Hello,

We sell science kits online to parents and schools, and we want a wooden toy car kit that children from eight up build themselves and then drive across the classroom. It should look like a racing buggy, with a roof and a rear wing, and a pupil should be able to see how the drive and the circuit work. We expect to sell 50,000 a year.

It runs at 3 V on AA cells (IEC R6, up to 14.5 mm across and 50.5 mm long), which the customer supplies. The listing promises a 1.65 W motor. With cells aboard the car should reach 1 m/s on a flat floor and climb a 1 in 10 ramp. Built, it may be 140 mm long, 100 mm wide and 65 mm high, and weigh 80 g without cells.

The kit goes out in a mailing box 230 x 160 x 22 mm inside, so nothing in it may be thicker than that. Most of our returns are kits with something cracked in the post, or that would not go together. A child must finish it in a 60-minute lesson without tools, soldering or liquid glue.

Children lean on things. The car must take a 50 N push on the roof, a 10 N sideways knock on the wing and 10 N from a finger on the switch. It will be used indoors and must pass EN 71-1 and EN IEC 62115.

The maker is a workshop for laser-cut wooden toys, with a moulder next door. We will pay for six new moulds at most, and the workshop has no painting or gluing line. We need to buy the packed kit at about €2.80.

Could you send us a proposal?

Regards

The designer's answer:

**Flat in the post, stiff under a palm**

The box decides the body. A one-piece shell with roof and wing stands about 40 mm high and cannot lie in 22 mm. Flat wooden panels can, they suit the workshop, and they need no mould. I take 2.5 mm basswood plywood, laser-cut and left bare. The thickest thing in the box is then the motor, 19.1 mm over its tags.

The load cases are 50 N on the roof, 10 N across the wing and 10 N on the switch. Driving loads are tiny beside these: with a 69 g car and 0.5 N of cells, the whole thing weighs 1.2 N.

The two cells can lie along the car or across it. Across, a 58.6 mm holder pushes the side panels to about 62 mm apart, and with wheels, spacers and gear outside them the car is 104 mm wide, over the limit. So the cells lie lengthwise at the front, the motor lies across the tail, and the side panels stand 44 mm apart.

That span also sizes the roof. With 50 N in the middle, the weakest section is at the vents, where 11.3 mm of width is left: 25 N x 15.3 mm on a section modulus of 11.8 mm³ gives 32 MPa. Basswood takes 50 to 60 MPa along the grain, so the roof's face grain runs from side to side.

**Panels that lock each other**

Screws need a tool and glue is ruled out, so the panels press together. Plywood varies in thickness and a laser scatters by about 0.1 mm, so a plain tight tenon would be loose in one kit and split in the next. The workshop measures each batch of sheet and cuts the slots 0.1 mm wider. The grip comes from length instead: the side panels' rear and top tenons are 0.2 mm longer than their slots, and 0.25 mm slits free their ends to spring.

Friction alone should not hold the axles. Each wing upright comes up through the deck and slides 2 mm back, so that a hook grips the deck's top while a heel and an arm lie beneath. Each cabin side pushes a 2.5 mm toe under the deck with its tail tilted up 4.2 degrees, then swings down. Its rear tenon lands 0.1 mm in front of the upright's arm, and the upright can no longer slide off. The price is that both panels on a side depend on one sprung tenon.

The lugs of these panels carry the axles. Ball bearings would eat the price, so 2 mm plated steel wire runs dry in 2.2 mm holes in the wood. Nylon sleeves, bought as standard spacers, keep the wheels off the panels and leave 0.7 mm of end float.

Two thirds of the roof load goes to the rear axle. The left wheel stands further out to make room for the gear, so it bends the axle most: 15 N x 21 mm on 0.785 mm³ is about 400 MPa, which drawn C45 wire should carry. The uprights' arms take about 17 N each. Their face grain is vertical, so only the middle ply works along the arm. If the load lands at the very tip, that is 17 N x 6.7 mm on 2.2 mm³, or 52 MPa, which is at the wood's limit.

**One gear pair above the floor**

A bought 130-size motor gives 1.4 mN m at its rated load and about 11,500 rpm there, which is 1.68 W. Driving the wheels directly, it would push with 1.4 / 15.7 = 0.09 N, and the ramp alone needs 0.12 N. Two stages of about 4.8 to 1 each would leave 1.05 m/s with no friction at all, so 1 m/s would be lost in practice. One stage of 10 and 48 teeth, module 0.5, gives 0.39 N at 90 % efficiency and a free speed of 5.0 m/s. The gear clears the floor by 3.1 mm; one with 60 teeth would clear it by 0.15 mm.

Small gears need true centres, and foam tape cannot give them. The left upright therefore holds both the axle and the motor's boss, which lies in a corner of a bay in its front edge. When the car drives forward, the tooth force pushes the motor back and up into that corner, and the tape only holds the tail down. The centres are 14.6 mm, 0.1 mm over theory. Longer wheel teeth in deeper pinion gaps keep the mesh alive if the parts add up badly; at 14.95 mm I estimate that one pair of teeth is only just always in contact. Both gears are moulded in acetal, which runs dry. They run uncovered outside the left upright, where a pupil can watch them from above.

All four wheels share one PP rim and one TPE tyre. With the two gears and the cell holder that makes five moulds. Rims and gears grip plain shafts on short lands, so the axles need no knurling. I estimate less than 100 N to press each one on, against the table.

**A circuit that can be read**

A bought slide switch would hide its contacts. I use an open knife switch instead: a steel blade across the front of the ABS holder, which itself bridges the two cells. A pupil can trace the whole loop with a finger, and no circuit board is needed.

With the blade open and its tip pressed on against the stop with 10 N, its notched neck sees 168 N mm on 0.328 mm³, about 510 MPa. Soft brass would bend there, so the blade is hard spring steel, nickel plated. A push along the car sets its thickness: at 0.5 mm the neck would see 168 N mm on 0.065 mm³, about 2,600 MPa, and bend. At 0.8 mm it has 0.167 mm³ and sees about 1,000 MPa, which hard spring steel carries. The contacts stand 0.3 mm further off each end wall for it, and the holder is 0.6 mm longer, so that the longest cell still fits. A sprung contact with a dimple clicks into a slot in the blade. A curved washer at the pivot holds the blade wherever it is left.

The two 1.3 mm leads leave through the holder's floor, turn in a window in the deck, loop under the roof and are twisted onto the motor's tags. If the car runs backward, the child swaps them.

**Building it in a lesson**

The workshop clinches springs, blade and leads into the holder and stretches the tyres on, since these are the fiddly jobs. The child then:

- hooks the uprights into the deck and sticks on the two pads,
- presses the pinion on the motor, slides the motor in with its tail up and presses it down,
- hooks in the cabin sides,
- presses the gear and left wheels on their axles, slips on the left sleeves, threads the axles through and adds the right sleeves and wheels,
- sticks down the holder, twists the leads, and presses on roof and wing.

Cells unclip by hand, and the roof pulls off to reach the leads.

**Against the order**

The model that follows has neither a switch pivot that stands a push along the car nor a fuse. Both hold up its release, as does a push on one side of the roof.

- Size: met, 124 x 86 x 58 mm in 140 x 100 x 65, and 64 mm high with the blade standing upright.
- Mass: met, 69 g of 80 without cells.
- Mailing box: met, 19.1 mm at the thickest in 22, and the largest piece, the deck, is 124 x 75 mm in 230 x 160. Damage in the post is to be tested.
- Moulds: met, five of six. Nothing is painted or glued at the works.
- AA cells and 3 V: met, two in series. The bays are 14.6 mm across for 14.5, and a 50.5 mm cell leaves its spring 2.5 mm, which pressed flat needs about 2.3.
- 1.65 W: met as the motor's rating, 1.68 W with a full 3 V at its tags. On cells that sag under load it gives less.
- 1 m/s: to be tested. The 5.0 m/s is before friction.
- Ramp: there is force enough, but the cells sit over the front axle. The rear tyres carry only about 0.4 N and need a friction coefficient of at least 0.12 / 0.4 = 0.3. To be tested.
- 50 N on the roof: not shown for a push to one side. The roof and axle hold by calculation for a push in the middle. Right over the left side panel, the left rear wheel takes 24 N and the axle sees about 640 MPa, more than drawn C45 is sure to carry. The upright's arm takes 33 N, up to 100 MPa if it lands at the tip. The rear axle needs harder wire and the arms more depth. The rim's thin spokes have to be worked out, and the whole is then to be tested.
- 10 N on the wing: each upright's neck sees about 13 MPa. Whether the deck joints stay tight after many knocks is to be tested.
- 10 N on the switch: missed in one direction. Pushed the way it swings, the blade holds; the plastic stop then takes 42 N when the blade is open, and is to be tested. Pushed along the car when open, the blade's neck holds too, but I count the pivot's eyelet as too weak. A push from the front pries the blade over the edge of its seat and pulls on the eyelet with 10 N x 34 mm / 2.1 mm, about 160 N, and the flange is thin brass. A stronger pivot, or a rest behind the open blade, has to be worked out.
- One lesson, no tools: no step needs a tool. Time and pressing force are to be tested with children.
- EN 71-1 and EN IEC 62115: missed. Nothing limits a long stall. At an estimated 2.2 A, each cell spring makes about 0.7 W and the motor heats too. It is the likeliest failure and could burn a child, so a resettable fuse must go into one lead, at the holder's end. Such fuses trip only at about twice the current they carry, so it must be sized for the ramp and not for the 1.1 A of rated load; whether it trips before springs or motor get too hot is to be tested, also on half-empty cells, and it costs a little voltage and adds to the price. Its rating, its place and its joints to the lead have to be worked out. All else in the two standards is to be tested.
- €2.80: not costed. Parts, clinching and packing have to be priced at 50,000 a year. Bare plywood, wooden bearings, one gear stage, one rim for all wheels and no board or screws serve it.

design.py (build123d, millimetres) builds the pieces and their assembly, and ends with product, the parts list, where each made piece names the folder of its shop programs. Its other words: bodies: what moves as one, the first standing still; joins: how the copies of a body hold; joints: a tree, each at 0 in the pose drawn; holds_by: the pair that keeps a setting, or hand, or load; flexible: thin and springy; stops: copies that meet at the end of a range; couples: gears, screws, belts and cables; rolls: how it runs on the floor; cables: drawn only; order: each copy with the way it comes from, and how far; show: about six seconds of the product at work; set: formed after fitting; along: threaded on before the wire is fixed; bends: pressed aside as the other moves; carries: the load of its use; yearly: how many are made in a year; spec: the ratings, loads, sizes and flows of such a product; turn: leaves its place by turning; drives: what moves each axis. Part 1 of 2:

FILE: design.py
"""Plywood racing buggy: a self-assembly toy car with one motor, one spur stage and a knife switch.

x runs from nose to tail, -y is the driver's left.
"""

import math

from build123d import *


# Plywood and its joints
PLY = 2.5  # three-ply basswood craft sheet; each batch is measured, and cut to its thickness
GRIP = 0.2  # a tenon is so much longer than its mortise: twice the laser's scatter
MORTISE_W = PLY + 0.1  # takes the thickest sheet of a batch
SLIT = 0.25  # relief slits, which make the ends of a tenon springy
LEAD_IN = 0.5
VENT_W, VENT_R = 2, 0.8
PANEL_Y = 22  # middle of the cabin sides and wing uprights

# Axles
AXLE_D, AXLE_CHAMFER = 2, 0.3
AXLE_HOLE = 2.2
AXLE_Z = 15.7
FRONT_X, REAR_X = -35.3, 29.2
FRONT_AXLE_L, REAR_AXLE_L = 70, 77.5  # the rear one also carries the gear
END_FLOAT = 0.7
SLEEVE_D, SLEEVE_BORE, SLEEVE_L = 4, 2.2, 5  # round spacer M2 x 5
SLEEVE_Y = PANEL_Y + PLY / 2 + END_FLOAT / 2
HUB_Y = SLEEVE_Y + SLEEVE_L

# Deck: one half's corners as x, half width, radius
DECK_Z = 18.5
DECK_TOP = DECK_Z + PLY
WAIST, BUMPER = 27, 37.4
NOSE, TAIL = -63.3, 60.4
ARCH_FRONT, ARCH_REAR = -53.6, 52.6
DECK_EDGE = [(NOSE, 23, 6), (-57.2, BUMPER, 2), (ARCH_FRONT, BUMPER, 2), (ARCH_FRONT, WAIST, 0),
             (ARCH_REAR, WAIST, 0), (ARCH_REAR, BUMPER, 0.6), (56.6, BUMPER, 1.5), (TAIL, 22, 6)]
WINDOW, WINDOW_R, WINDOW_X = 25, 3, 6  # the leads turn in it

# Cabin side: corners as x, height over the deck, radius
CABIN_H, CABIN_BACK, SIDE_NOSE = 21.3, 19, -53.2
SIDE_EDGE = [(CABIN_BACK, 0, 0), (CABIN_BACK - 0.6, CABIN_H, 0), (-2.5, CABIN_H, 0), (-26.5, 10.2, 4), (-41.8, 10.2, 5), (SIDE_NOSE, 5.2, 3.5)]
SIDE_VENT_XS, SIDE_VENT_Z, SIDE_VENT_L, SIDE_VENT_ANGLE = (-8, 5.8), 10.9, 18.2, 25
TENON_L, TENON_X = 14, 7
TENON_DROP = 1.5  # below the deck
FINGER_W, FINGER_H = 2.4, 2.6  # the springy end of a tenon, freed by an L-shaped slit
LUG_DROP, LUG_R = 7.5, 4  # front axle lug below the deck
TOE_L, TOE_H = 2.5, 4  # the lug's toe reaches forward under the deck, which rests on it
LUG_FRONT, LUG_ROOM = FRONT_X - TENON_L / 2, 1  # its mortise is longer than a tenon, to let the toe through
SIDE_TILT = 4.2  # the toe is pushed home with the tail so far up, and the rear tenon then locks it

# Roof
ROOF_L, ROOF_W, ROOF_R, ROOF_X = 20.5, 52.2, 3, 7.8
ROOF_TENON_L, ROOF_SLIT_X, ROOF_SLIT_L = 10.3, 3, 4
ROOF_VENT_L, ROOF_VENT_Y = 9.2, 6.9

# Wing, in its own plane from the leading edge: corners as chord, half span, radius
WING_X, WING_Z, WING_ANGLE = 28.2, 48.4, 11.5  # top of the leading edge
WING_EDGE = [(0, 26.1, 1.5), (26.5, 33.9, 2.8), (26.5, 23.3, 2), (22, 15.5, 2)]
WING_NOTCH, WING_SLIT_L, WING_SLIT_Y = 8, 8.5, 3.4
WING_VENT_AT, WING_VENT_L, WING_VENT_ANGLE = (11, 8), 11.8, 18

# Wing upright: corners as x, height over the deck, radius. It goes in from below and slides back; the deck rests on its lug
UPRIGHT_FRONT, UPRIGHT_BACK = 22.2, 40  # its mortise
UPRIGHT_NOSE = 24.5
UPRIGHT_EDGE = [(40.5, 2, 0), (39.5, 18, 8), (42.2, 24.5, 3), (42.2, 29, 0), (44.6, 30.4, 1), (45.4, 34.6, 3), (41.6, 37.4, 3), (36.4, 36.2, 5),
                (26.6, 28.1, 6), (UPRIGHT_NOSE, 22, 10)]
BAY_BACK, BAY_LOW, BAY_FOOT, BAY_R = 31.8, 2.8, -1.4, 4
BAY_SLOPE = 50  # the bay's roof falls away so steeply behind the motor's boss, which the tooth force presses into that corner
HOOK_L, HOOK_H = 2, 1  # the hook grips the deck's top behind the mortise
REAR_LUG_FRONT, REAR_LUG_BACK, REAR_LUG_DROP, REAR_LUG_R = 20.9, 42, 10, 3.5
HEEL_X, ARM_H = 54, 4  # the lug runs on under the deck: backward as the hook's other jaw, and forward as an arm
ARM_X = TENON_X + TENON_L / 2 + GRIP  # there the cabin side's tenon keeps the upright from sliding off its hook

# Rim: z = 0 is its outer face
DRAFT = 0.6
SLOPE = math.tan(math.radians(DRAFT))
RIM_D, RIM_LIP_BORE, RIM_LIP_L, RIM_STEP, RIM_EDGE = 21, 18.8, 1.9, 1, 0.3
BARREL_D, BARREL_BORE, BARREL_L, TYRE_SEAT_L = 19.4, 17.4, 6, 2.9
KNURLS, KNURL_W, KNURL_H = 15, 1, 0.3  # ribs on the barrel, which stretch the tyre by 3 % and drive it
SPOKES, SPOKE_W, SPOKE_TOP, SPOKE_BACK = 5, 0.75, 1.3, 2.9
FORK_ROOT, FORK_KNEE, FORK_HALF, FORK_MOUTH = 3.2, 5.8, 1.95, 1.6  # the opening of each forked spoke
GAP_ROOT = 4.4  # where the opening between two forks ends in a groove
DISH_R, DISH_DEPTH, DISH_BACK = 6.4, 2.7, 4
BADGE_D, BADGE_H = 2.4, 0.3
BOLT_D, BOLT_R, BOLT_FLOOR = 0.9, 2.3, 2.9  # mock wheel bolts
GROOVE_W, GROOVE_FROM = 0.5, 1.8
HUB_D, HUB_END, BORE_FLOOR = 4.2, 10.4, 4
BORE_D, BORE_CHAMFER = AXLE_D - 0.05, 0.3  # rims and gears grip their plain 2 mm shafts on a short land, and go on with under 100 N
GUIDE_D = AXLE_D + 0.02  # the rest of each bore only keeps them square
RIM_LAND, GEAR_LAND, PINION_LAND = 3, 1.5, 2.5  # each holds about 90 N mm; the stalled motor gives 28 at the axle
WHEEL_Y = HUB_Y + HUB_END
AXLE_END = WHEEL_Y - BORE_FLOOR
GEAR_SIDE = REAR_AXLE_L - FRONT_AXLE_L  # the left rear wheel stands so much further out

# Tyre: z = 0 is the rim's outer face
TYRE_R, TYRE_BACK, CARCASS_R, TYRE_WALL, TYRE_TAPER = AXLE_Z, 10.2, 15, 1.3, 0.35
SIDEWALL, SIDEWALL_R, SHOULDER_L = 0, 13.2, 1.8
BEAD_R, BEAD_H, LIP_PLAY = 12, 0.3, 0.1
SEAT_GRIP = 0.08  # of the tyre's seat on the barrel, between the knurls
SEAT_WALL, CORE_FLOOR, CORE_R, WEBS, WEB_T = 1.8, 2, 0.7, 11, 1  # cored from the back between seat and tread
LUGS, LUG_W, LUG_L, LUG_CHAMFER = 22, 2.1, 4.4, 0.4
RIBS, RIB_W, RIB_L, RIB_ROOT = 55, 0.95, 1.8, 15.2
BLOCK_W = 2.2  # low blocks on the inner half, between the lugs

# Gears
MODULE, PRESSURE_ANGLE, SHIFT = 0.5, 20, 0.3
PINION_TEETH, GEAR_TEETH = 10, 48
MESH_PLAY = 0.1  # the left upright holds both the axle and the motor's boss, and so sets the centres
DEEPER, UNDERCUT = 0.2, 0.05  # longer wheel teeth in deeper pinion gaps: the contact ratio is 1.4 from 14.45 to 14.7 centres, and 1 at 14.95
BACKLASH, ROOT_R = 0.03, 0.18
PINION_L, GEAR_W, PINION_CHAMFER = 9.5, 2, 0.3
COLLAR_D, COLLAR_L = 3.9, 1.5  # undrafted teeth leave the mould only up to 8 long, so the pinion starts with a collar
GEAR_BOSS_D = 4.8
CENTRES = MODULE * (PINION_TEETH + GEAR_TEETH) / 2 + MESH_PLAY
RATIO = GEAR_TEETH / PINION_TEETH

# Motor 130: z = 0 is the can's front, the shaft points to +z, the tags to +y
CAN_D, CAN_FLATS, CAN_L, CAN_WALL, CAN_EDGE = 20.1, 15.1, 20, 0.5, 0.9
BOSS_D, BOSS_H = 6.1, 1.6
CLAW_W, CLAW_L = 3, 2  # two tabs of the can hold the cap
CAP_L, CAP_WALL, CAP_SPIGOT, CAP_EDGE, CAP_BOSS_D, CAP_BOSS_H = 5, 1.2, 1.2, 1, 8, 2
SHAFT_D, SHAFT_OUT, SHAFT_IN, SHAFT_PLAY = 2, 9, 26, 0.04
TAG_X, TAG_W, TAG_T, TAG_H, TAG_HOLE, POST, POST_H = 4.8, 2, 0.2, 4, 1, 3, 1.2
BUSH_D, BUSH_L = 4.6, 1.8
MAGNET_BORE, MAGNET_H, MAGNET_L, CORE_Z = 13.2, 11, 12, -9.5
CORE_D, CORE_L, CORE_HUB, POLES, POLE_W, SHOE_T, POLE_GAP = 12.4, 8, 4.2, 3, 1.8, 0.9, 1.8
COIL_T, COIL_FROM, COIL_TO = 1.4, 2.2, 4.7
COMMUTATOR_D, COMMUTATOR_L, SEGMENT_T, SEGMENT_GAP = 3.6, 5, 0.3, 0.3
BRUSH_Z = -CAN_L - TAG_W / 2 - 0.5
MOTOR_PAD = (13, 12, 1.5)  # under the motor's tail, so that the boss can lie in its seat whatever the tape's thickness
MOTOR_Z = DECK_TOP + MOTOR_PAD[2] + CAN_FLATS / 2
MESH_ANGLE = 180 - math.degrees(math.asin((MOTOR_Z - AXLE_Z) / CENTRES))
MOTOR_X = REAR_X + CENTRES * math.cos(math.radians(MESH_ANGLE))
MOTOR_Y = -PANEL_Y + PLY / 2  # the can stops on the left upright
MOTOR_TILT = 5  # it goes in with its tail so far up, clear of the tape, and is then pressed down
PINION_GAP = 0.3  # to the motor's boss

# Holder for two AA cells (IEC R6, 14.5 x 50.5 at most): z = 0 is its underside. The user supplies the cells
TRAY_L, TRAY_W, TRAY_H, TRAY_WALL, END_WALL = 58.6, 32, 14, 1.1, 1.5
TRAY_X = -30.7
BAY_D = 14.6
CELL_Y, CELL_Z = (TRAY_W - BAY_D) / 2 - TRAY_WALL, TRAY_WALL + BAY_D / 2
SIDE_H, END_R, END_EDGE, END_BOX = 7, 4, 0.5, 9.8
BELLY_R = 1.6
CLIP_FROM, CLIP_TO, CLIP_R, CLIP_ANGLE, CLIP_TAPER, CLIP_CORNER = 6.3, 19.2, 5.2, 50, 0.3, 2
CLIP_WINDOW_Y, SADDLE_W, SADDLE_H = 12.2, 2, 1.2  # a window in the floor under each clip, edged by a low saddle that the cell clears
DIVIDER_T, DIVIDER_L, DIVIDER_H, DIVIDER_R = 0.95, 5.5, 10.7, 2
CELL_MARK, PIP_MARK, MARK_DEPTH = (13.5, 4.2), (2, 1.8), 0.1  # a sunk panel in each bay shows which way its cell goes
FLOOR_HOLES, FLOOR_HOLE_D, FLOOR_HOLE_PITCH = 5, 2.4, 7.8
LEAD_D, BARE_D = 1.3, 0.5
LEAD_HOLE = 1.6  # in the floor, below each rear eyelet
FRONT_SLOT = (0.8, 7.8)
RECESS_D, RECESS_DEPTH = 6.4, 0.5
SEAT_W, SEAT_H = 4.2, 0.1  # seats for the contacts on the end walls
SEAT_X = TRAY_L / 2 - END_WALL - SEAT_H
LEAD_X = SEAT_X - 1.6
HOLDER_PAD, PAD_R = (34, 20, 3), 1
TRAY_Z = DECK_TOP + HOLDER_PAD[2]

# Knife switch: the blade bridges the two cells at the front wall
BLADE_T, BLADE_W, BLADE_L, BLADE_BEND_AT, BLADE_BEND, BLADE_ANGLE = 0.8, 5.8, 31.2, 26.2, 20, 8.6  # so thick that its neck stands 10 N along the car
BEND_R = 2.5 * BLADE_T
BLADE_NOTCH = 7.2  # clears the contact's eye and the spring on it
BLADE_GAP = 1.5  # between the front wall and its divider
CONTACT_T, CONTACT_ARM, CONTACT_DROP, CONTACT_REACH = 0.3, 2.6, 6.2, 6.5
CONTACT_EYE = 6.4  # eye and seat carry the spring's whole first turn, so that a cell can't press it into the blade's way
TONGUE_H, FLARE_L, FLARE_ANGLE = 3.2, 1, 30
PINCH = 0.25  # the free tongue stands so far into the blade, which it presses against the wall
DIMPLE_D, DIMPLE_H, DIMPLE_R = 0.7, 0.35, 0.15  # it rides over the blade with 4 N, and presses in its slot with 2 N
DIMPLE_AT = (1.6, CONTACT_REACH - CONTACT_ARM / 2)
CATCH_L, CATCH_W = 1.7, 1.2  # that slot; the blade clicks in and out with about 5 N at its tip
WASHER_D, WASHER_BORE, WASHER_T, WASHER_H = 5.5, 2.8, 0.3, 0.4  # DIN 137 A, 0.8 high when free: its 40 N keep the open blade where it is left
GAP_Z = 6  # the floor of that gap, clear of the blade
BLADE_SWING = 155
STOP_T, SHUT_STOP_L, OPEN_STOP_L = 0.9, 1.45, 4.4  # ribs in the front corners, on which the blade stops

# Cell contacts
EYELET_D, EYELET_WALL, EYELET_HEAD, EYELET_HOLE = 2.5, 0.25, 4, 2.6
STAR_D, PETALS, PETAL_W = 5, 6, 1.3
RING_T, RING_D, RING_TAIL, CRIMP_D, CRIMP_L = 0.5, 4.3, 2.9, 1.5, 1.2  # ring tags of the leads
WIRE, COIL_R, EYE_R, EYE_ANGLE = 0.4, 3, 1.6, 240
COILS = [(1.25, 0.7), (2, 3.6), (1.5, 0.7)]  # turns and pitch: close, open, close. They press on a cell with 2.5 to 3 N
PLUS_SEAT = BLADE_T + WASHER_H  # from the seats' plane to a plus eyelet's flange
SPRING_SEAT = BLADE_T - PINCH + CONTACT_T  # and to a spring's eye
SEATS = [(-1, 1, 0, SEAT_W), (-1, -1, SPRING_SEAT - CONTACT_T, CONTACT_EYE),
         (1, -1, PLUS_SEAT - RING_T, SEAT_W), (1, 1, SPRING_SEAT - RING_T, SEAT_W)]  # wall, side, rise, width
PLUS_GRIP = END_WALL - RECESS_DEPTH + SEAT_H + PLUS_SEAT
MINUS_GRIP = END_WALL - RECESS_DEPTH + SEAT_H + SPRING_SEAT + WIRE

BASE = (Align.CENTER, Align.CENTER, Align.MIN)
TOP = (Align.CENTER, Align.CENTER, Align.MAX)
FROM_LEFT = (Align.MIN, Align.CENTER)
HANGING = (Align.CENTER, Align.MAX)
STANDING = (Align.CENTER, Align.MIN)
SIDES = (-1, 1)
CLIPS_AT = [Rot(0, 0, turn) * Pos(way * (CLIP_FROM + CLIP_TO) / 2, 0) for turn in (0, 180) for way in SIDES]


def polar(radius, degrees):
    return radius * math.cos(math.radians(degrees)), radius * math.sin(math.radians(degrees))


def outline(corners):
    """A face through corners (x, y) or (x, y, radius)."""
    points = [corner[:2] for corner in corners]
    if sum(a[0] * b[1] - b[0] * a[1] for a, b in zip(points, points[1:] + points[:1])) < 0:
        points.reverse()
    with BuildSketch() as face:
        Polygon(*points, align=None)
        for x, y, *radius in corners:
            if any(radius):
                fillet(face.vertices().sort_by_distance((x, y, 0))[0], radius[0])
    return face.sketch


def both_halves(corners):
    return [(x, -y, r) for x, y, r in corners] + corners[::-1]


def tenon(x, length, height):
    """A tenon on y = 0 with chamfered tips; it hangs down if its height is negative."""
    half, tip = (length + GRIP) / 2, height - math.copysign(LEAD_IN, height)
    return outline([(x - half, 0), (x + half, 0), (x + half, tip), (x + half - LEAD_IN, height), (x - half + LEAD_IN, height), (x - half, tip)])


def make_deck():
    with BuildPart() as deck:
        with BuildSketch():
            add(outline(both_halves(DECK_EDGE)))
            with Locations((WINDOW_X, 0)):
                RectangleRounded(WINDOW, WINDOW, WINDOW_R, mode=Mode.SUBTRACT)
            for x, length in ((LUG_FRONT, TENON_L + LUG_ROOM), (TENON_X - TENON_L / 2, TENON_L), (UPRIGHT_FRONT, UPRIGHT_BACK - UPRIGHT_FRONT)):
                with Locations(*[(x, side * PANEL_Y) for side in SIDES]):
                    Rectangle(length, MORTISE_W, align=FROM_LEFT, mode=Mode.SUBTRACT)
        extrude(amount=PLY)
    return deck.part


def make_cabin_side():
    """y = 0 is the top of the deck. The front tenon runs on as the front axle's lug, and hooks under the deck."""
    core = TENON_L / 2 - FINGER_W - SLIT / 2
    lift = (LUG_FRONT - SIDE_NOSE) * math.tan(math.radians(SIDE_TILT))
    finger, toe, foot = LUG_FRONT - GRIP / 2, LUG_FRONT - TOE_L, -PLY - LUG_DROP
    with BuildPart() as side:
        with BuildSketch():
            add(outline([(SIDE_NOSE, lift), (finger, 0), *SIDE_EDGE]))
            add(tenon(TENON_X, TENON_L, -PLY - TENON_DROP))
            add(outline([(finger, 0), (finger, SLIT - PLY), (FRONT_X - core, SLIT - PLY), (FRONT_X - core, -PLY), (toe + LEAD_IN, -PLY), (toe, -PLY - LEAD_IN),
                         (toe, -PLY - TOE_H, 2), (FRONT_X - core, -PLY - TOE_H), (FRONT_X - core, foot, LUG_R - 1), (FRONT_X + core, foot, LUG_R), (FRONT_X + core, 0)]))
            with Locations((0, CABIN_H)):
                add(tenon(ROOF_X, ROOF_TENON_L, PLY))
            for x, way, low in ((FRONT_X, -1, -PLY), (TENON_X, -1, foot), (TENON_X, 1, foot)):
                root, inner, end = x + way * core, x + way * (core + SLIT), x + way * TENON_L / 2
                add(outline([(root, low), (inner, low), (inner, FINGER_H - SLIT), (end, FINGER_H - SLIT), (end, FINGER_H), (root, FINGER_H)]), mode=Mode.SUBTRACT)
            with Locations(*[(ROOF_X + way * ROOF_SLIT_X, CABIN_H + PLY) for way in SIDES]):
                Rectangle(SLIT, ROOF_SLIT_L, align=HANGING, mode=Mode.SUBTRACT)
            with Locations(*[(x, SIDE_VENT_Z) for x in SIDE_VENT_XS]):
                RectangleRounded(SIDE_VENT_L, VENT_W, VENT_R, rotation=SIDE_VENT_ANGLE, mode=Mode.SUBTRACT)
            with Locations((FRONT_X, AXLE_Z - DECK_TOP)):
                Circle(AXLE_HOLE / 2, mode=Mode.SUBTRACT)
        extrude(amount=PLY)
    return side.part


def make_roof():
    with BuildPart() as roof:
        with BuildSketch():
            RectangleRounded(ROOF_L, ROOF_W, ROOF_R)
            with GridLocations(0, 2 * PANEL_Y, 1, 2):
                Rectangle(ROOF_TENON_L, MORTISE_W, mode=Mode.SUBTRACT)
            with GridLocations(0, 2 * ROOF_VENT_Y, 1, 2):
                RectangleRounded(ROOF_VENT_L, VENT_W, VENT_R, mode=Mode.SUBTRACT)
        extrude(amount=PLY)
    return roof.part


def bay_corners():
    """The bay in an upright's front edge, from its lip to the deck's underside. The first inside corner is the seat of the motor's boss."""
    roof, seat_x = MOTOR_Z - DECK_TOP + BOSS_D / 2, MOTOR_X + BOSS_D / 2 * math.tan(math.radians(BAY_SLOPE / 2))
    fall = (BAY_BACK - seat_x) * math.tan(math.radians(BAY_SLOPE))
    return [(UPRIGHT_NOSE, roof, 1), (seat_x, roof, BOSS_D / 2), (BAY_BACK, roof - fall, BAY_R), (BAY_BACK, BAY_LOW, BAY_R),
            (UPRIGHT_NOSE, BAY_FOOT), (UPRIGHT_NOSE, -PLY)]


def make_wing_upright():
    """y = 0 is the top of the deck. The lug below it carries the rear axle."""
    tip, jaw = UPRIGHT_BACK + HOOK_L, -GRIP / 2
    arm, foot = -PLY - ARM_H, -PLY - REAR_LUG_DROP
    hook = [(UPRIGHT_BACK, -PLY), (UPRIGHT_BACK, jaw), (tip - LEAD_IN, jaw), (tip, jaw + LEAD_IN), (tip, HOOK_H)]
    with BuildPart() as upright:
        with BuildSketch():
            add(outline(UPRIGHT_EDGE + bay_corners() + hook))
            add(outline([(ARM_X, -PLY), (HEEL_X, -PLY), (HEEL_X, arm, 2), (REAR_LUG_BACK, foot, REAR_LUG_R), (REAR_LUG_FRONT, foot, REAR_LUG_R),
                         (REAR_LUG_FRONT, arm, 1), (ARM_X, arm, 2)]))
            with Locations(Location((WING_X, WING_Z - DECK_TOP), WING_ANGLE)):
                with Locations((WING_NOTCH, -PLY / 2)):
                    Rectangle(UPRIGHT_BACK - UPRIGHT_FRONT, MORTISE_W, align=FROM_LEFT, mode=Mode.SUBTRACT)
            with Locations((REAR_X, AXLE_Z - DECK_TOP)):
                Circle(AXLE_HOLE / 2, mode=Mode.SUBTRACT)
        extrude(amount=PLY)
    return upright.part


def make_wing():
    """Halved into both uprights; slits beside each notch let its cheeks spring."""
    half = (PLY - GRIP) / 2
    notch = outline([(0, -half - LEAD_IN), (LEAD_IN, -half), (WING_NOTCH, -half), (WING_NOTCH, half), (LEAD_IN, half), (0, half + LEAD_IN)])
    with BuildPart() as wing:
        with BuildSketch():
            add(outline(both_halves(WING_EDGE)))
            for side in SIDES:
                with Locations((0, side * PANEL_Y)):
                    add(notch, mode=Mode.SUBTRACT)
                    with GridLocations(0, 2 * WING_SLIT_Y, 1, 2):
                        Rectangle(WING_SLIT_L, SLIT, align=FROM_LEFT, mode=Mode.SUBTRACT)
                with Locations((WING_VENT_AT[0], side * WING_VENT_AT[1])):
                    RectangleRounded(WING_VENT_L, VENT_W, VENT_R, rotation=side * WING_VENT_ANGLE, mode=Mode.SUBTRACT)
        extrude(amount=PLY)
    return wing.part


def axle(length):
    with BuildPart() as rod:
        Cylinder(AXLE_D / 2, length, align=BASE)
        chamfer(rod.edges().filter_by(GeomType.CIRCLE), AXLE_CHAMFER)
    return rod.part


def make_front_axle():
    return axle(FRONT_AXLE_L)


def make_rear_axle():
    return axle(REAR_AXLE_L)


def make_sleeve():
    with BuildPart() as sleeve:
        Cylinder(SLEEVE_D / 2, SLEEVE_L, align=BASE)
        Cylinder(SLEEVE_BORE / 2, SLEEVE_L, align=BASE, mode=Mode.SUBTRACT)
    return sleeve.part


def turned(corners):
    """A section through corners (radius, z), ready to be revolved about z."""
    return Plane.XZ * outline(corners)


def guide(land, mouth):
    """Corners of a bore, from its land at the first height, through the drafted guide, to the lead-in at its mouth."""
    way, wide = math.copysign(1, mouth - land), GUIDE_D / 2 + abs(mouth - land) * SLOPE
    return [(BORE_D / 2, land), (GUIDE_D / 2, land + way * BORE_CHAMFER), (wide, mouth - way * BORE_CHAMFER), (BORE_D / 2 + BORE_CHAMFER, mouth)]


def dish_back():
    """The back of the spokes, from the barrel to the hub."""
    return [((BARREL_D + BARREL_BORE) / 4, -SPOKE_BACK), (DISH_R, -SPOKE_BACK), (HUB_D / 2 + (HUB_END - DISH_BACK) * SLOPE, -DISH_BACK)]


def make_rim():
    """Five forked spokes in a dish, a knurled barrel for the tyre, and a blind hub that bottoms on the axle's end."""
    inner, past, pitch = BARREL_BORE / 2, BARREL_D / 2, 360 / SPOKES
    fork = outline([(FORK_ROOT, 0, 0.6), (FORK_KNEE, -FORK_HALF, 1.2), (past, -FORK_MOUTH), (past, FORK_MOUTH), (FORK_KNEE, FORK_HALF, 1.2)])
    flank = [Vector(x, y).rotate(Axis.Z, -pitch / 2) for x, y in ((FORK_KNEE - SPOKE_W / 3, FORK_HALF + SPOKE_W), (past + 1, FORK_MOUTH + SPOKE_W - 0.1))]
    gap = outline([(GAP_ROOT, -GROOVE_W / 2), *[(p.X, p.Y) for p in flank], *[(p.X, -p.Y) for p in flank[::-1]], (GAP_ROOT, GROOVE_W / 2)])
    with BuildPart() as rim:
        # dish and hub
        revolve(turned([(0, BADGE_H - DISH_DEPTH), (BADGE_D / 2 - BADGE_H, BADGE_H - DISH_DEPTH), (BADGE_D / 2, -DISH_DEPTH), (DISH_R, -SPOKE_TOP),
                        (dish_back()[0][0], -SPOKE_TOP), *dish_back(), (HUB_D / 2, -HUB_END),
                        *guide(-BORE_FLOOR - AXLE_CHAMFER - RIM_LAND, -HUB_END)[::-1], (BORE_D / 2, -BORE_FLOOR), (0, -BORE_FLOOR)]), Axis.Z)
        with BuildSketch():
            with PolarLocations(0, SPOKES):
                add(fork)
            with PolarLocations(0, SPOKES, pitch / 2):
                add(gap)
        extrude(amount=-BARREL_L, mode=Mode.SUBTRACT)
        with BuildSketch():
            with PolarLocations(BOLT_R, SPOKES):
                Circle(BOLT_D / 2)
            with PolarLocations(GROOVE_FROM, SPOKES, pitch / 2):
                Rectangle(GAP_ROOT - GROOVE_FROM, GROOVE_W, align=FROM_LEFT)
        extrude(amount=-BOLT_FLOOR, mode=Mode.SUBTRACT)
        # lip and barrel
        revolve(turned([(inner, -RIM_STEP), (RIM_LIP_BORE / 2, -RIM_STEP), (RIM_LIP_BORE / 2, 0, RIM_EDGE), (RIM_D / 2, 0, RIM_EDGE), (RIM_D / 2, -RIM_LIP_L),
                        (past, -RIM_LIP_L), (past, -RIM_LIP_L - TYRE_SEAT_L), (past - LEAD_IN / 2, -BARREL_L),
                        (inner + (BARREL_L - SPOKE_BACK) * SLOPE, -BARREL_L), (inner, -SPOKE_BACK)]), Axis.Z)
        with BuildPart(mode=Mode.PRIVATE) as knurl:
            extrude(turned([(past - LEAD_IN, -RIM_LIP_L), (past + KNURL_H, -RIM_LIP_L), (past + KNURL_H - TYRE_SEAT_L * SLOPE, -RIM_LIP_L - TYRE_SEAT_L),
                            (past - LEAD_IN, -BARREL_L)]), KNURL_W / 2, both=True)
        with PolarLocations(0, KNURLS):
            add(knurl.part)
    return rim.part


def make_tyre():
    """A cup, open at the back: high lugs on the outer half, fine ribs round the middle, low blocks on the inner half."""
    seat, lip, band = (BARREL_D - SEAT_GRIP) / 2, RIM_D / 2 + LIP_PLAY, LUG_L + RIB_L
    hollow = CARCASS_R - TYRE_TAPER - TYRE_WALL
    rows = [(LUGS, 0, LUG_W, [(SIDEWALL_R - 1, SIDEWALL), (TYRE_R - LUG_CHAMFER, SIDEWALL), (TYRE_R, SIDEWALL - LUG_CHAMFER), (TYRE_R, -LUG_L), (CARCASS_R - LEAD_IN, -LUG_L)]),
            (RIBS, 0, RIB_W, [(CARCASS_R, -LUG_L), (TYRE_R, -LUG_L), (TYRE_R, -band), (CARCASS_R, -band)]),
            (LUGS, 180 / LUGS, BLOCK_W, [(hollow + LEAD_IN, -band), (RIB_ROOT, -band), (RIB_ROOT - TYRE_TAPER, -TYRE_BACK), (hollow + LEAD_IN, -TYRE_BACK)])]
    with BuildPart() as tyre:
        revolve(turned([(lip, BEAD_H, RIM_EDGE), (BEAD_R - LEAD_IN, BEAD_H, LEAD_IN), (BEAD_R, SIDEWALL), (SIDEWALL_R, SIDEWALL), (CARCASS_R, -SHOULDER_L, 2),
                        (CARCASS_R, -LUG_L), (RIB_ROOT, -LUG_L), (RIB_ROOT, -band), (CARCASS_R, -band), (CARCASS_R - TYRE_TAPER, -TYRE_BACK),
                        (hollow, -TYRE_BACK), (hollow - TYRE_TAPER / 2, -CORE_FLOOR, CORE_R), (seat + SEAT_WALL + TYRE_TAPER / 2, -CORE_FLOOR, CORE_R),
                        (seat + SEAT_WALL, -BARREL_L), (seat, -BARREL_L), (seat, -RIM_LIP_L), (lip, -RIM_LIP_L)]), Axis.Z)
        with BuildSketch(Plane.XY.offset(-BARREL_L)):
            with PolarLocations(seat + SEAT_WALL / 2, WEBS):
                Rectangle(hollow - seat, WEB_T, align=FROM_LEFT)
        extrude(amount=BARREL_L - CORE_FLOOR + LEAD_IN / 2)
        for count, turn, width, section in rows:
            with BuildPart(mode=Mode.PRIVATE) as block:
                revolve(turned(section), Axis.Z, 360)
                Box(TYRE_R + 1, width, 3 * TYRE_BACK, align=(Align.MIN, Align.CENTER, Align.CENTER), mode=Mode.INTERSECT)
            with PolarLocations(0, count, turn):
                add(block.part)
    return tyre.part


def tip_radius(teeth, shift):
    return MODULE * (teeth / 2 + 1 + shift)


def spur(teeth, shift, longer=0, deeper=0):
    """The face of an involute spur gear with a tooth on +x. Inside the base circle its flanks are undercut."""
    pitch, alpha = MODULE * teeth / 2, math.radians(PRESSURE_ANGLE)
    base, tip, root = pitch * math.cos(alpha), tip_radius(teeth, shift) + longer, pitch - MODULE * (1.25 - shift) - deeper
    thick = MODULE * (math.pi / 2 + 2 * shift * math.tan(alpha)) - BACKLASH

    def half(radius):
        roll = math.acos(min(base / radius, 1))
        return math.degrees(thick / 2 / pitch + math.tan(alpha) - alpha - math.tan(roll) + roll)

    foot, step = root + ROOT_R, 360 / teeth
    start = max(base, foot)
    waist = half(start) - (math.degrees(UNDERCUT / foot) if start > foot else 0)
    radii = [start + (tip - start) * (k / 4) ** 1.5 for k in range(5)]
    with BuildSketch() as face:
        with BuildLine():
            for turn in (k * step for k in range(teeth)):
                for way in SIDES:
                    Spline(*[polar(r, turn + way * half(r)) for r in radii])
                    if start > foot:
                        Line(polar(foot, turn + way * waist), polar(start, turn + way * half(start)))
                ThreePointArc(polar(tip, turn - half(tip)), polar(tip, turn), polar(tip, turn + half(tip)))
                ThreePointArc(polar(foot, turn + waist), polar(root, turn + step / 2), polar(foot, turn + step - waist))
        make_face()
    return face.sketch


def pinion_guide():
    """The pinion's bore as far as its land, which grips the end of the motor's shaft."""
    land = SHAFT_OUT - AXLE_CHAMFER - BOSS_H - PINION_GAP - PINION_LAND
    return [(0, 0), *guide(land, 0)[::-1]]


def make_pinion():
    """Its teeth are chamfered at the outer end, where the wheel slides into mesh."""
    tip = tip_radius(PINION_TEETH, SHIFT)
    with BuildPart() as pinion:
        extrude(Pos(0, 0, COLLAR_L) * spur(PINION_TEETH, SHIFT, deeper=DEEPER), PINION_L - COLLAR_L, dir=(0, 0, 1))
        Cylinder(COLLAR_D / 2, COLLAR_L, align=BASE)
        revolve(turned([(tip - PINION_CHAMFER, PINION_L), (tip + PINION_CHAMFER, PINION_L), (tip + PINION_CHAMFER, PINION_L - 2 * PINION_CHAMFER)]), Axis.Z, mode=Mode.SUBTRACT)
        revolve(turned([*pinion_guide(), (BORE_D / 2, PINION_L), (0, PINION_L)]), Axis.Z, mode=Mode.SUBTRACT)
    return pinion.part


def gear_lead_in():
    return [(0, 0), (BORE_D / 2 + BORE_CHAMFER, 0), (BORE_D / 2, BORE_CHAMFER)]


def make_axle_gear():
    """It grips the axle under its teeth; its boss reaches out to the wheel's hub."""
    with BuildPart() as gear:
        extrude(spur(GEAR_TEETH, -SHIFT, longer=DEEPER), GEAR_W, dir=(0, 0, 1))
        revolve(turned([(0, GEAR_W), (GEAR_BOSS_D / 2 + LEAD_IN, GEAR_W), (GEAR_BOSS_D / 2 + GEAR_SIDE * SLOPE, GEAR_W + LEAD_IN),
                        (GEAR_BOSS_D / 2, GEAR_SIDE), (0, GEAR_SIDE)]), Axis.Z)
        revolve(turned([*gear_lead_in(), *guide(BORE_CHAMFER + GEAR_LAND, GEAR_SIDE), (0, GEAR_SIDE)]), Axis.Z, mode=Mode.SUBTRACT)
    return gear.part


def pad(size):
    with BuildPart() as tape:
        with BuildSketch():
            RectangleRounded(size[0], size[1], PAD_R)
        extrude(amount=size[2])
    return tape.part


def make_motor_pad():
    return pad(MOTOR_PAD)


def make_holder_pad():
    return pad(HOLDER_PAD)


def can_section(inset, z):
    with BuildSketch(Plane.XY.offset(z)) as section:
        Circle(CAN_D / 2 - inset)
        Rectangle(CAN_D + 1, CAN_FLATS - 2 * inset, mode=Mode.INTERSECT)
    return section.sketch


def claws():
    with BuildSketch(Plane.XY.offset(-CAN_L)) as tabs:
        Circle(CAN_D / 2)
        Circle(CAN_D / 2 - CAN_WALL, mode=Mode.SUBTRACT)
        Rectangle(CAN_D + 1, CLAW_W, mode=Mode.INTERSECT)
    return tabs.sketch


def make_motor_can():
    with BuildPart() as can:
        extrude(can_section(0, 0), -CAN_L)
        fillet(can.edges().group_by(Axis.Z)[-1], CAN_EDGE)
        Cylinder(BOSS_D / 2, BOSS_H, align=BASE)
        fillet(can.edges().group_by(Axis.Z)[-1], CAN_WALL)
        extrude(can_section(CAN_WALL, -CAN_WALL), -CAN_L, mode=Mode.SUBTRACT)
        with Locations((0, 0, BOSS_H - CAN_WALL)):
            Cylinder(BUSH_D / 2, BUSH_L, align=TOP, mode=Mode.SUBTRACT)
        Hole(SHAFT_D / 2 + CAN_WALL)
        extrude(claws(), -CLAW_L)
    return can.part


def brush_section():
    """A copper leaf that bears on the commutator and runs up through the cap as the solder tag."""
    touch, top = COMMUTATOR_D / 2, CAN_FLATS / 2 + TAG_H
    path = [(touch, -2), (touch, 1), (TAG_X, CAN_FLATS / 2 - 2.5), (TAG_X, top)]
    return outline(path + [(x + TAG_T, y) for x, y in path[::-1]])


def make_motor_cap():
    with BuildPart() as cap:
        extrude(can_section(0, -CAN_L), -CAP_L)
        fillet(cap.edges().group_by(Axis.Z)[0], CAP_EDGE)
        extrude(can_section(CAN_WALL, -CAN_L), CAP_SPIGOT)
        extrude(claws(), -CLAW_L, mode=Mode.SUBTRACT)
        with Locations((0, 0, -CAN_L - CAP_L)):
            Cylinder(CAP_BOSS_D / 2, CAP_BOSS_H, align=TOP)
        fillet(cap.edges().group_by(Axis.Z)[0], CAN_WALL)
        with Locations(*[(side * (TAG_X + TAG_T / 2), CAN_FLATS / 2, BRUSH_Z) for side in SIDES]):
            Box(POST - 1, 2 * POST_H, POST)
        extrude(can_section(CAP_WALL, CAP_SPIGOT - CAN_L), CAP_WALL - CAP_L - CAP_SPIGOT, mode=Mode.SUBTRACT)
        with Locations(*[(side * (TAG_X + TAG_T / 2), CAN_FLATS / 2, BRUSH_Z) for side in SIDES]):
            Box(TAG_T, TAG_H, TAG_W, mode=Mode.SUBTRACT)
        Cylinder((SHAFT_D + SHAFT_PLAY) / 2, SHAFT_IN + 0.2, align=TOP, mode=Mode.SUBTRACT)  # the rear bearing
    return cap.part


def make_motor_bush():
    with BuildPart() as bush:
        Cylinder(BUSH_D / 2, BUSH_L, align=TOP)
        Hole((SHAFT_D + SHAFT_PLAY) / 2)
    return bush.part


def make_motor_magnet():
    with BuildPart() as magnet:
        with BuildSketch():
            Circle(CAN_D / 2 - CAN_WALL)
            Circle(MAGNET_BORE / 2, mode=Mode.SUBTRACT)
            Rectangle(CAN_D, MAGNET_H, align=FROM_LEFT, mode=Mode.INTERSECT)
        extrude(amount=MAGNET_L / 2, both=True)
    return magnet.part


def make_motor_brush():
    with BuildPart() as brush:
        extrude(brush_section(), TAG_W / 2, both=True)
        with Locations(Location((TAG_X, CAN_FLATS / 2 + TAG_H - TAG_HOLE, 0), (0, 90, 0))):
            Cylinder(TAG_HOLE / 2, 1, mode=Mode.SUBTRACT)
    return brush.part


def make_motor_rotor():
    """The shaft with its three-pole stack of laminations."""
    with BuildPart() as rotor:
        with Locations((0, 0, -SHAFT_IN)):
            Cylinder(SHAFT_D / 2, SHAFT_IN + SHAFT_OUT, align=BASE)
        chamfer(rotor.edges().filter_by(GeomType.CIRCLE), AXLE_CHAMFER)
        with BuildSketch(Plane.XY.offset(CORE_Z)):
            Circle(CORE_D / 2)
            Circle(CORE_D / 2 - SHOE_T, mode=Mode.SUBTRACT)
            with PolarLocations(0, POLES, 180 / POLES):
                Rectangle(CORE_D, POLE_GAP, align=FROM_LEFT, mode=Mode.SUBTRACT)
            with PolarLocations(0, POLES):
                Rectangle((CORE_D - SHOE_T) / 2, POLE_W, align=FROM_LEFT)
            Circle(CORE_HUB / 2)
        extrude(amount=CORE_L / 2, both=True)
    return rotor.part


def make_motor_winding():
    with BuildPart() as winding:
        with BuildSketch(Plane.YZ.offset(COIL_FROM)):
            RectangleRounded(POLE_W + 2 * COIL_T, CORE_L + 2 * COIL_T, COIL_T)
            Rectangle(POLE_W, CORE_L, mode=Mode.SUBTRACT)
        extrude(amount=COIL_TO - COIL_FROM)
    return winding.part


def make_motor_commutator():
    with BuildPart() as commutator:
        with BuildSketch():
            Circle(COMMUTATOR_D / 2)
            Circle(SHAFT_D / 2, mode=Mode.SUBTRACT)
            with PolarLocations(COMMUTATOR_D / 2, POLES, 90):
                Rectangle(2 * SEGMENT_T, SEGMENT_GAP, mode=Mode.SUBTRACT)
        extrude(amount=COMMUTATOR_L / 2, both=True)
    return commutator.part


def drafted(length, width, bottom, top, way):
    """Two rectangles to loft between: the given size at the height of the cells' axis, growing upward (1) or downward (-1) by the draft."""
    grown = [2 * way * (z - CELL_Z) * SLOPE for z in (bottom, top)]
    return [Face.make_rect(length + g, width + g, Plane.XY.offset(z)) for z, g in zip((bottom, top), grown)]


def trough(inset, radius):
    """Across the tray, up to the top of its side walls."""
    half, lean = TRAY_W / 2 - inset, (SIDE_H - inset) * SLOPE
    return Plane.YZ * outline([(lean - half, inset, radius), (half - lean, inset, radius), (half, SIDE_H), (-half, SIDE_H)])


def clip_long(section, corner=0):
    """A section across the tray, as long as a clip and centred on x = 0, with its top corners rounded to that radius."""
    foot, top = (CLIP_TO - CLIP_FROM) / 2 + CLIP_TAPER, CELL_Z + polar(CLIP_R + TRAY_WALL, CLIP_ANGLE)[1] + 0.1
    head = foot - 2 * CLIP_TAPER
    with BuildPart() as length:
        extrude(Plane.YZ * section, foot, both=True)
        extrude(Plane.XZ * outline([(-foot, 0), (foot, 0), (head, top, corner), (-head, top, corner)]), TRAY_W, both=True, mode=Mode.INTERSECT)
    return length.part


def clip():
    """A clip on the right wall, and the saddle below it. The thinnest cell bends it 0.9 aside on its way in or out, the thickest 1.9."""
    with BuildSketch() as leaf:
        with Locations((CELL_Y + BAY_D / 2 - CLIP_R, CELL_Z)):
            Circle(CLIP_R + TRAY_WALL)
            Circle(CLIP_R, mode=Mode.SUBTRACT)
            Polygon((0, 0), (2 * CLIP_R, 0), polar(2 * CLIP_R, CLIP_ANGLE), align=None, mode=Mode.INTERSECT)
        with Locations(((TRAY_W - TRAY_WALL) / 2, SIDE_H)):
            Rectangle(TRAY_WALL, CELL_Z - SIDE_H, align=STANDING)
    edge, top = CLIP_WINDOW_Y, TRAY_WALL + SADDLE_H
    saddle = outline([(edge - SADDLE_W, TRAY_WALL), (edge + LEAD_IN, TRAY_WALL), (edge + LEAD_IN, top), (edge - LEAD_IN / 2, top)])
    return [clip_long(leaf.sketch, CLIP_CORNER), clip_long(saddle)]


def clip_window():
    """The room from the tray's underside up to a clip."""
    wall = CELL_Y + BAY_D / 2
    middle, tip = [(wall - CLIP_R + y, CELL_Z + z) for y, z in (polar(CLIP_R, CLIP_ANGLE / 2), polar(CLIP_R, CLIP_ANGLE))]
    with BuildSketch() as room:
        with BuildLine():
            Polyline(tip, (CLIP_WINDOW_Y, 0), (wall + SIDE_H * SLOPE, 0), (wall, SIDE_H), (wall, CELL_Z))
            ThreePointArc((wall, CELL_Z), middle, tip)
        make_face()
    return clip_long(room.sketch)


def seat(way, side, rise):
    """The face of a seat on the front (-1) or rear (1) wall, with the wall's draft: z points into the bay, x up."""
    return Plane((way * SEAT_X, side * CELL_Y, CELL_Z), x_dir=(way * SLOPE, 0, 1), z_dir=(-way, 0, SLOPE)).offset(rise)


def blade_stop(way, length, angle):
    """A rib in the left (1) or right (-1) front corner, seen from the pivot's seat. At that angle the blade's edge lies on its whole top."""
    far = TRAY_W / 2 + way * CELL_Y - LEAD_IN / 2
    near, foot, lean = far - length, LEAD_IN - CELL_Z, CELL_Z * SLOPE
    low, high = [y * math.tan(math.radians(angle)) - BLADE_W / 2 / math.cos(math.radians(angle)) for y in (near, far)]
    return outline([(foot, way * (near - lean)), (low, way * near), (high, way * far), (foot, way * (far + lean))])


def make_holder_tray():
    """The front wall is at -x."""
    half, inside = TRAY_L / 2, TRAY_L / 2 - END_WALL
    foot, head = TRAY_W / 2 - SIDE_H * SLOPE, TRAY_W / 2 - (TRAY_H - SIDE_H) * SLOPE
    with BuildPart() as tray:
        with BuildSketch(Plane.YZ):
            add(outline([(-foot, 0), (foot, 0), (TRAY_W / 2, SIDE_H), (head, TRAY_H, END_R), (-head, TRAY_H, END_R), (-TRAY_W / 2, SIDE_H)]))
        extrude(amount=half, both=True)
        ends = tray.faces().sort_by(Axis.X)
        fillet([edge for face in (ends[0], ends[-1]) for edge in face.edges() if edge.center().Z > 0], END_EDGE)
        with BuildPart(mode=Mode.SUBTRACT):  # the bays
            extrude(trough(TRAY_WALL, BELLY_R - TRAY_WALL), half, both=True)
            with Locations((0, 0, SIDE_H)):
                Box(TRAY_L, 2 * TRAY_W, TRAY_H, align=BASE)
            loft(drafted(2 * inside, 2 * TRAY_W, 0, TRAY_H, 1), mode=Mode.INTERSECT)
        with BuildPart(mode=Mode.SUBTRACT):  # the belly is rounded between the square ends
            loft(drafted(2 * (half - END_BOX), 2 * TRAY_W, 0, BELLY_R, -1))
            extrude(trough(0, BELLY_R), half, both=True, mode=Mode.SUBTRACT)
        with Locations(*CLIPS_AT):
            add(clip())
            add(clip_window(), mode=Mode.SUBTRACT)
        for way in SIDES:  # dividers; the front one leaves a gap for the blade
            with BuildPart() as divider:
                loft([Pos(way * (inside - (DIVIDER_L - LEAD_IN) / 2), 0) * face for face in drafted(DIVIDER_L + LEAD_IN, DIVIDER_T, TRAY_WALL, DIVIDER_H, -1)])
                fillet(divider.edges().sort_by_distance((0, 0, 2 * TRAY_H)).filter_by(Axis.Y)[0], DIVIDER_R)
                if way < 0:
                    loft([Pos(-inside, 0) * face for face in drafted(2 * BLADE_GAP, TRAY_W, GAP_Z, TRAY_H, 1)], mode=Mode.SUBTRACT)
        for way, side, rise, width in SEATS:  # the blade's seat lies lowest
            with BuildSketch(seat(way, side, rise)):
                Circle(width / 2)
                Polygon((0, -width / 2), (0, width / 2), (LEAD_IN - CELL_Z, width / 2 + CLIP_TAPER), (LEAD_IN - CELL_Z, -width / 2 - CLIP_TAPER), align=None)
            extrude(amount=-rise - LEAD_IN)
        with BuildSketch(seat(-1, 1, STOP_T)):
            add(blade_stop(1, SHUT_STOP_L, BLADE_ANGLE))
            add(blade_stop(-1, OPEN_STOP_L, 180 - BLADE_ANGLE - BLADE_SWING))
        extrude(amount=-STOP_T - LEAD_IN)
        for way in SIDES:
            with BuildSketch(Plane.YZ.offset(way * half)):
                with Locations(*[(side * CELL_Y, CELL_Z) for side in SIDES]):
                    Circle(RECESS_D / 2)
            extrude(amount=-way * RECESS_DEPTH, mode=Mode.SUBTRACT)
            with BuildSketch(Plane.YZ.offset(way * half)):
                with Locations(*[(side * CELL_Y, CELL_Z) for side in SIDES]):
                    Circle(EYELET_HOLE / 2)
            extrude(amount=-way * 2 * END_WALL, mode=Mode.SUBTRACT)
        with BuildSketch(Plane.YZ.offset(-half)):
            with Locations((0, CELL_Z - 0.4)):
                Rectangle(*FRONT_SLOT)
        extrude(amount=END_WALL - LEAD_IN, mode=Mode.SUBTRACT)
        with BuildSketch():
            with GridLocations(FLOOR_HOLE_PITCH, 0, FLOOR_HOLES, 1):
                Circle(FLOOR_HOLE_D / 2)
            with Locations(*[(LEAD_X, side * CELL_Y) for side in SIDES]):
                Circle(LEAD_HOLE / 2)
        extrude(amount=TRAY_WALL, mode=Mode.SUBTRACT)
        with BuildSketch(Plane.XY.offset(TRAY_WALL)):
            for side in SIDES:
                with Locations((0, side * CELL_Y)):
                    Rectangle(*CELL_MARK)
                with Locations((-side * (CELL_MARK[0] + PIP_MARK[0]) / 2, side * CELL_Y)):
                    Rectangle(*PIP_MARK)
        extrude(amount=-MARK_DEPTH, mode=Mode.SUBTRACT)
    return tray.part


def leg_corners(width, length, start=0, middle=0):
    """The round end of a strip, along +x."""
    tip = min(width / 2 - 0.2, length - 0.6)
    return [(start + length, middle - width / 2, tip), (start + length, middle + width / 2, tip)]


def bent_end(thickness, width, length, angle):
    """A bend that starts on x = 0 and turns up from the plane z = 0, with the leg beyond it."""
    high = thickness + BEND_R
    with BuildPart() as bend:
        with BuildSketch(Plane.YZ):
            Rectangle(width, thickness, align=STANDING)
        revolve(axis=Axis((0, 0, high), (0, -1, 0)), revolution_arc=angle)
        with BuildSketch(Plane(Pos(0, 0, high) * Rot(0, -angle, 0) * Pos(0, 0, -high))):
            add(outline([(0, -width / 2), *leg_corners(width, length), (0, width / 2)]))
        extrude(amount=thickness)
    return bend.part


def blade_corners():
    """From the bend round the pivot and back to the bend. The lower edge, at +y, has the notch."""
    x, y = polar(2 * CELL_Y, BLADE_ANGLE)
    half, notch = BLADE_W / 2, BLADE_NOTCH / 2
    return [(BLADE_BEND_AT, half), (x + notch, half, LEAD_IN), (x + notch, y - notch, notch - 0.1), (x - notch, y - notch, notch - 0.1), (x - notch, half, LEAD_IN),
            (-half, half, half - 0.1), (-half, -half, half - 0.1), (BLADE_BEND_AT, -half)]


def catch_at():
    """Where the contact's dimple meets the shut blade, seen from its pivot."""
    at = Vector(2 * CELL_Y + DIMPLE_AT[1], -DIMPLE_AT[0]).rotate(Axis.Z, BLADE_ANGLE)
    return at.X, at.Y


def make_switch_blade():
    with BuildPart() as blade:
        with BuildSketch():
            add(outline(blade_corners()))
            Circle(EYELET_HOLE / 2, mode=Mode.SUBTRACT)
            with Locations(catch_at()):
                SlotOverall(CATCH_L, CATCH_W, mode=Mode.SUBTRACT)
        extrude(amount=BLADE_T)
        with Locations((BLADE_BEND_AT, 0)):
            add(bent_end(BLADE_T, BLADE_W, BLADE_L - BLADE_BEND_AT, BLADE_BEND))
    return blade.part


def contact_corners():
    """From the flare down the tongue, along the arm that passes under the blade, round the eye and back."""
    low, high, eye, near = -CONTACT_DROP, CONTACT_ARM - CONTACT_DROP, CONTACT_EYE / 2, CONTACT_REACH - CONTACT_ARM
    return [(TONGUE_H, CONTACT_REACH), (low, CONTACT_REACH, 1.5), (low, -eye, 3), (eye, -eye, eye - 0.1), (eye, eye, eye - 0.1),
            (high, eye, CONTACT_T), (high, near, CONTACT_T), (TONGUE_H, near)]


def dimple(z):
    """A cone with 45 degree flanks that hangs from that height."""
    return revolve(turned([(0, z), (DIMPLE_D / 2 + DIMPLE_H, z), (DIMPLE_D / 2, z - DIMPLE_H, DIMPLE_R), (0, z - DIMPLE_H)]), Axis.Z, mode=Mode.PRIVATE)


def make_switch_contact():
    """The blade wedges between its tongue and the front wall, and the dimple clicks into the blade's slot."""
    with BuildPart() as contact:
        extrude(outline(contact_corners()), CONTACT_T)
        Hole(EYELET_HOLE / 2)
        with Locations(DIMPLE_AT):
            add(dimple(0))
            add(dimple(CONTACT_T), mode=Mode.SUBTRACT)
        with Locations((TONGUE_H, CONTACT_REACH - CONTACT_ARM / 2)):
            add(bent_end(CONTACT_T, CONTACT_ARM, FLARE_L, FLARE_ANGLE))
    return contact.part


def make_pivot_washer():
    """As the eyelet squeezes it: arched from edge to edge, nearly flat."""
    half, arch = WASHER_D / 2, WASHER_H - WASHER_T
    radius = (half**2 + arch**2) / (2 * arch)
    with BuildPart() as washer:
        with BuildSketch(Plane.XZ):
            with Locations((0, arch - radius)):
                Circle(radius + WASHER_T)
                Circle(radius, mode=Mode.SUBTRACT)
        extrude(amount=WASHER_D, both=True)
        Cylinder(half, WASHER_D, mode=Mode.INTERSECT)
        Hole(WASHER_BORE / 2)
    return washer.part

def make_cell_spring():
    """A flat eye for the eyelet, half a turn outward, then the coils. It stands free until a cell goes in."""
    swing = (EYE_R + COIL_R) / 2
    points = [(*polar(EYE_R, 180 - EYE_ANGLE + a), 0) for a in range(0, EYE_ANGLE, 30)]
    points += [(COIL_R - swing + polar(swing, a)[0], polar(swing, a)[1], 0) for a in range(180, 360, 30)]
    turn = height = 0
    for turns, pitch in COILS:
        points += [(*polar(COIL_R, turn + a), height + pitch * a / 360) for a in range(0, round(360 * turns), 30)]
        turn, height = turn + 360 * turns, height + pitch * turns
    points.append((*polar(COIL_R, turn), height))
    with BuildPart() as spring:
        with BuildLine():
            path = Spline(*[(x, y, z + WIRE / 2) for x, y, z in points])
        with BuildSketch(Plane(path @ 0, z_dir=path % 0)):
            Circle(WIRE / 2)
        sweep(path=path, is_frenet=True)
    return spring.part


def eyelet(grip):
    """As set: the flange on z = 0, the tube split and clinched into a star under the grip."""
    outer, inner = EYELET_D / 2, EYELET_D / 2 - EYELET_WALL
    with BuildPart() as rivet:
        revolve(turned([(inner, -grip - EYELET_WALL, 0.2), (outer, -grip - EYELET_WALL), (outer, 0), (EYELET_HEAD / 2, 0),
                        (EYELET_HEAD / 2, EYELET_WALL + 0.05, 0.25), (inner, EYELET_WALL + 0.05, 0.5)]), Axis.Z)
        with BuildSketch(Plane.XY.offset(-grip)):
            with PolarLocations((STAR_D + inner) / 4, PETALS, 15):
                RectangleRounded((STAR_D - inner) / 2, PETAL_W, 0.4)
            Circle(outer - 0.02, mode=Mode.SUBTRACT)
        extrude(amount=-EYELET_WALL)
    return rivet.part


def make_plus_eyelet():
    return eyelet(PLUS_GRIP)


def make_spring_eyelet():
    return eyelet(MINUS_GRIP)


def make_lead_tag():
    """A ring tag; its crimp barrel points to -x."""
    with BuildPart() as tag:
        with BuildSketch():
            Circle(RING_D / 2)
            Rectangle(RING_TAIL + CRIMP_L + LEAD_IN, CRIMP_D - LEAD_IN, align=(Align.MAX, Align.CENTER))
            Circle(EYELET_HOLE / 2, mode=Mode.SUBTRACT)
        extrude(amount=RING_T)
        with BuildSketch(Plane.YZ.offset(-RING_TAIL - LEAD_IN)):
            with Locations((0, CRIMP_D / 2 + 0.05)):
                Circle(CRIMP_D / 2)
        extrude(amount=-CRIMP_L)
    return tag.part


# Places
ACROSS = Rot(90, 0, 0)  # a piece's z points to the left, its y up
MOTOR_AT = Pos(MOTOR_X, MOTOR_Y, MOTOR_Z) * ACROSS
TRAY_AT = Pos(TRAY_X, 0, TRAY_Z)
WING_AT = Pos(WING_X, 0, WING_Z) * Rot(0, -WING_ANGLE, 0) * Pos(0, 0, -PLY)
WHEELS = [(FRONT_X, -WHEEL_Y, 88), (FRONT_X, WHEEL_Y, -88), (REAR_X, -WHEEL_Y - GEAR_SIDE, 62), (REAR_X, WHEEL_Y, -50)]  # x, y, turn
WHEELS_AT = [Pos(x, y, AXLE_Z) * Rot(math.copysign(90, -y), 0, 0) * Rot(0, 0, turn) for x, y, turn in WHEELS]


def on_wall(way, side, rise=0):
    return TRAY_AT * seat(way, side, rise).location


if __name__ == "__main__":
    cabin_side, wing_upright, rim, tyre, sleeve = make_cabin_side(), make_wing_upright(), make_rim(), make_tyre(), make_sleeve()
    cell_spring, plus_eyelet, spring_eyelet, lead_tag = make_cell_spring(), make_plus_eyelet(), make_spring_eyelet(), make_lead_tag()
    magnet, brush, winding = make_motor_magnet(), make_motor_brush(), make_motor_winding()
    assembly = Compound(children=[
        Pos(0, 0, DECK_Z) * make_deck(),  # Deck-1
        *[Pos(0, side * PANEL_Y + PLY / 2, DECK_TOP) * ACROSS * cabin_side for side in SIDES],  # Cabin side
        *[Pos(0, side * PANEL_Y + PLY / 2, DECK_TOP) * ACROSS * wing_upright for side in SIDES],  # Wing upright
        Pos(ROOF_X, 0, DECK_TOP + CABIN_H) * make_roof(),  # Roof-1
        WING_AT * make_wing(),  # Wing-1
        Pos(FRONT_X, AXLE_END, AXLE_Z) * ACROSS * make_front_axle(),  # Front axle-1
        Pos(REAR_X, AXLE_END, AXLE_Z) * ACROSS * make_rear_axle(),  # Rear axle-1
        *[Pos(x, y, AXLE_Z) * ACROSS * sleeve for x in (FRONT_X, REAR_X) for y in (-SLEEVE_Y, HUB_Y)],  # Sleeve
        *[place * rim for place in WHEELS_AT],  # Rim
        *[place * tyre for place in WHEELS_AT],  # Tyre
        Pos(REAR_X, -HUB_Y, AXLE_Z) * ACROSS * Rot(0, 0, MESH_ANGLE + 180 / GEAR_TEETH) * make_axle_gear(),  # Axle gear-1
        MOTOR_AT * Pos(0, 0, BOSS_H + PINION_GAP) * Rot(0, 0, MESH_ANGLE + 180) * make_pinion(),  # Pinion-1
        Pos(MOTOR_X, MOTOR_Y + CAN_L + CAP_L - CAP_EDGE - MOTOR_PAD[1] / 2, DECK_TOP) * make_motor_pad(),  # Motor pad-1
        MOTOR_AT * make_motor_can(),  # Motor can-1
        MOTOR_AT * make_motor_cap(),  # Motor cap-1
        MOTOR_AT * Pos(0, 0, BOSS_H - CAN_WALL) * make_motor_bush(),  # Motor bush-1
        *[MOTOR_AT * Pos(0, 0, CORE_Z) * Rot(0, 0, turn) * magnet for turn in (0, 180)],  # Motor magnet
        *[MOTOR_AT * Pos(0, 0, BRUSH_Z) * Rot(0, turn, 0) * brush for turn in (0, 180)],  # Motor brush
        *[MOTOR_AT * Pos(0, 0, CORE_Z) * Rot(0, 0, k * 360 / POLES) * winding for k in range(POLES)],  # Motor winding
        MOTOR_AT * Pos(0, 0, BRUSH_Z + TAG_W / 2 - 0.5) * make_motor_commutator(),  # Motor commutator-1
        MOTOR_AT * make_motor_rotor(),  # Motor rotor-1
        Pos(TRAY_X, 0, DECK_TOP) * make_holder_pad(),  # Holder pad-1
        TRAY_AT * make_holder_tray(),  # Holder tray-1
        on_wall(-1, 1) * Rot(0, 0, 90 - BLADE_ANGLE) * make_switch_blade(),  # Switch blade-1
        on_wall(-1, 1, BLADE_T) * make_pivot_washer(),  # Pivot washer-1
        on_wall(-1, -1, SPRING_SEAT - CONTACT_T) * make_switch_contact(),  # Switch contact-1
        *[on_wall(way, way, SPRING_SEAT) * Rot(0, 0, 90 - 90 * way) * cell_spring for way in SIDES],  # Cell spring
        *[on_wall(way, way, SPRING_SEAT + WIRE) * spring_eyelet for way in SIDES],  # Spring eyelet
        *[on_wall(way, -way, PLUS_SEAT) * plus_eyelet for way in SIDES],  # Plus eyelet
        *[on_wall(1, side, rise) * lead_tag for way, side, rise, _ in SEATS if way > 0],  # Lead tag
    ])

MOTOR = "small brushed DC motor 130, 3 V, 14700 rpm, 1.4 mN m"
EYELET = "brass eyelet DIN 7340 A 2.5 x 0.25 x 4"
MOTOR_RPM, MOTOR_RATED, MOTOR_STALL, GEAR_EFFICIENCY = 14700, 0.0014, 0.0064, 0.9
STATOR = ["Motor can-1", "Motor cap-1", "Motor bush-1", "Motor magnet-1", "Motor magnet-2", "Motor brush-1", "Motor brush-2"]
ROTOR = ["Motor rotor-1", "Motor winding-1", "Motor winding-2", "Motor winding-3", "Motor commutator-1"]
LEFT, RIGHT, UP, AHEAD = [0, -1, 0], [0, 1, 0], [0, 0, 1], [-1, 0, 0]
WOOD = {"material": "plywood", "finish": "maple"}
GEAR_PLASTIC = {"material": "acetal (POM)", "finish": "#f28a12 plastic"}
STEEL_WIRE = {"material": "steel C45", "finish": "nickel"}
FOAM_TAPE = {"material": "foam", "finish": "white foam"}
UPRIGHT_WAY = [[-2.25, 0, 0], [0, 0, -25.5], [-1.75, 0, -4.3], [-1.4, 0, -2], [0, 0, -10]]  # off its hook, and down through the mortise

# The leads drop through the tray's floor, turn in the deck's window, and loop under the roof to the motor's tags
LEAD_AT, LEAD_TOP = TRAY_X + LEAD_X, TRAY_Z + CELL_Z - RING_TAIL - LEAD_IN - CRIMP_L
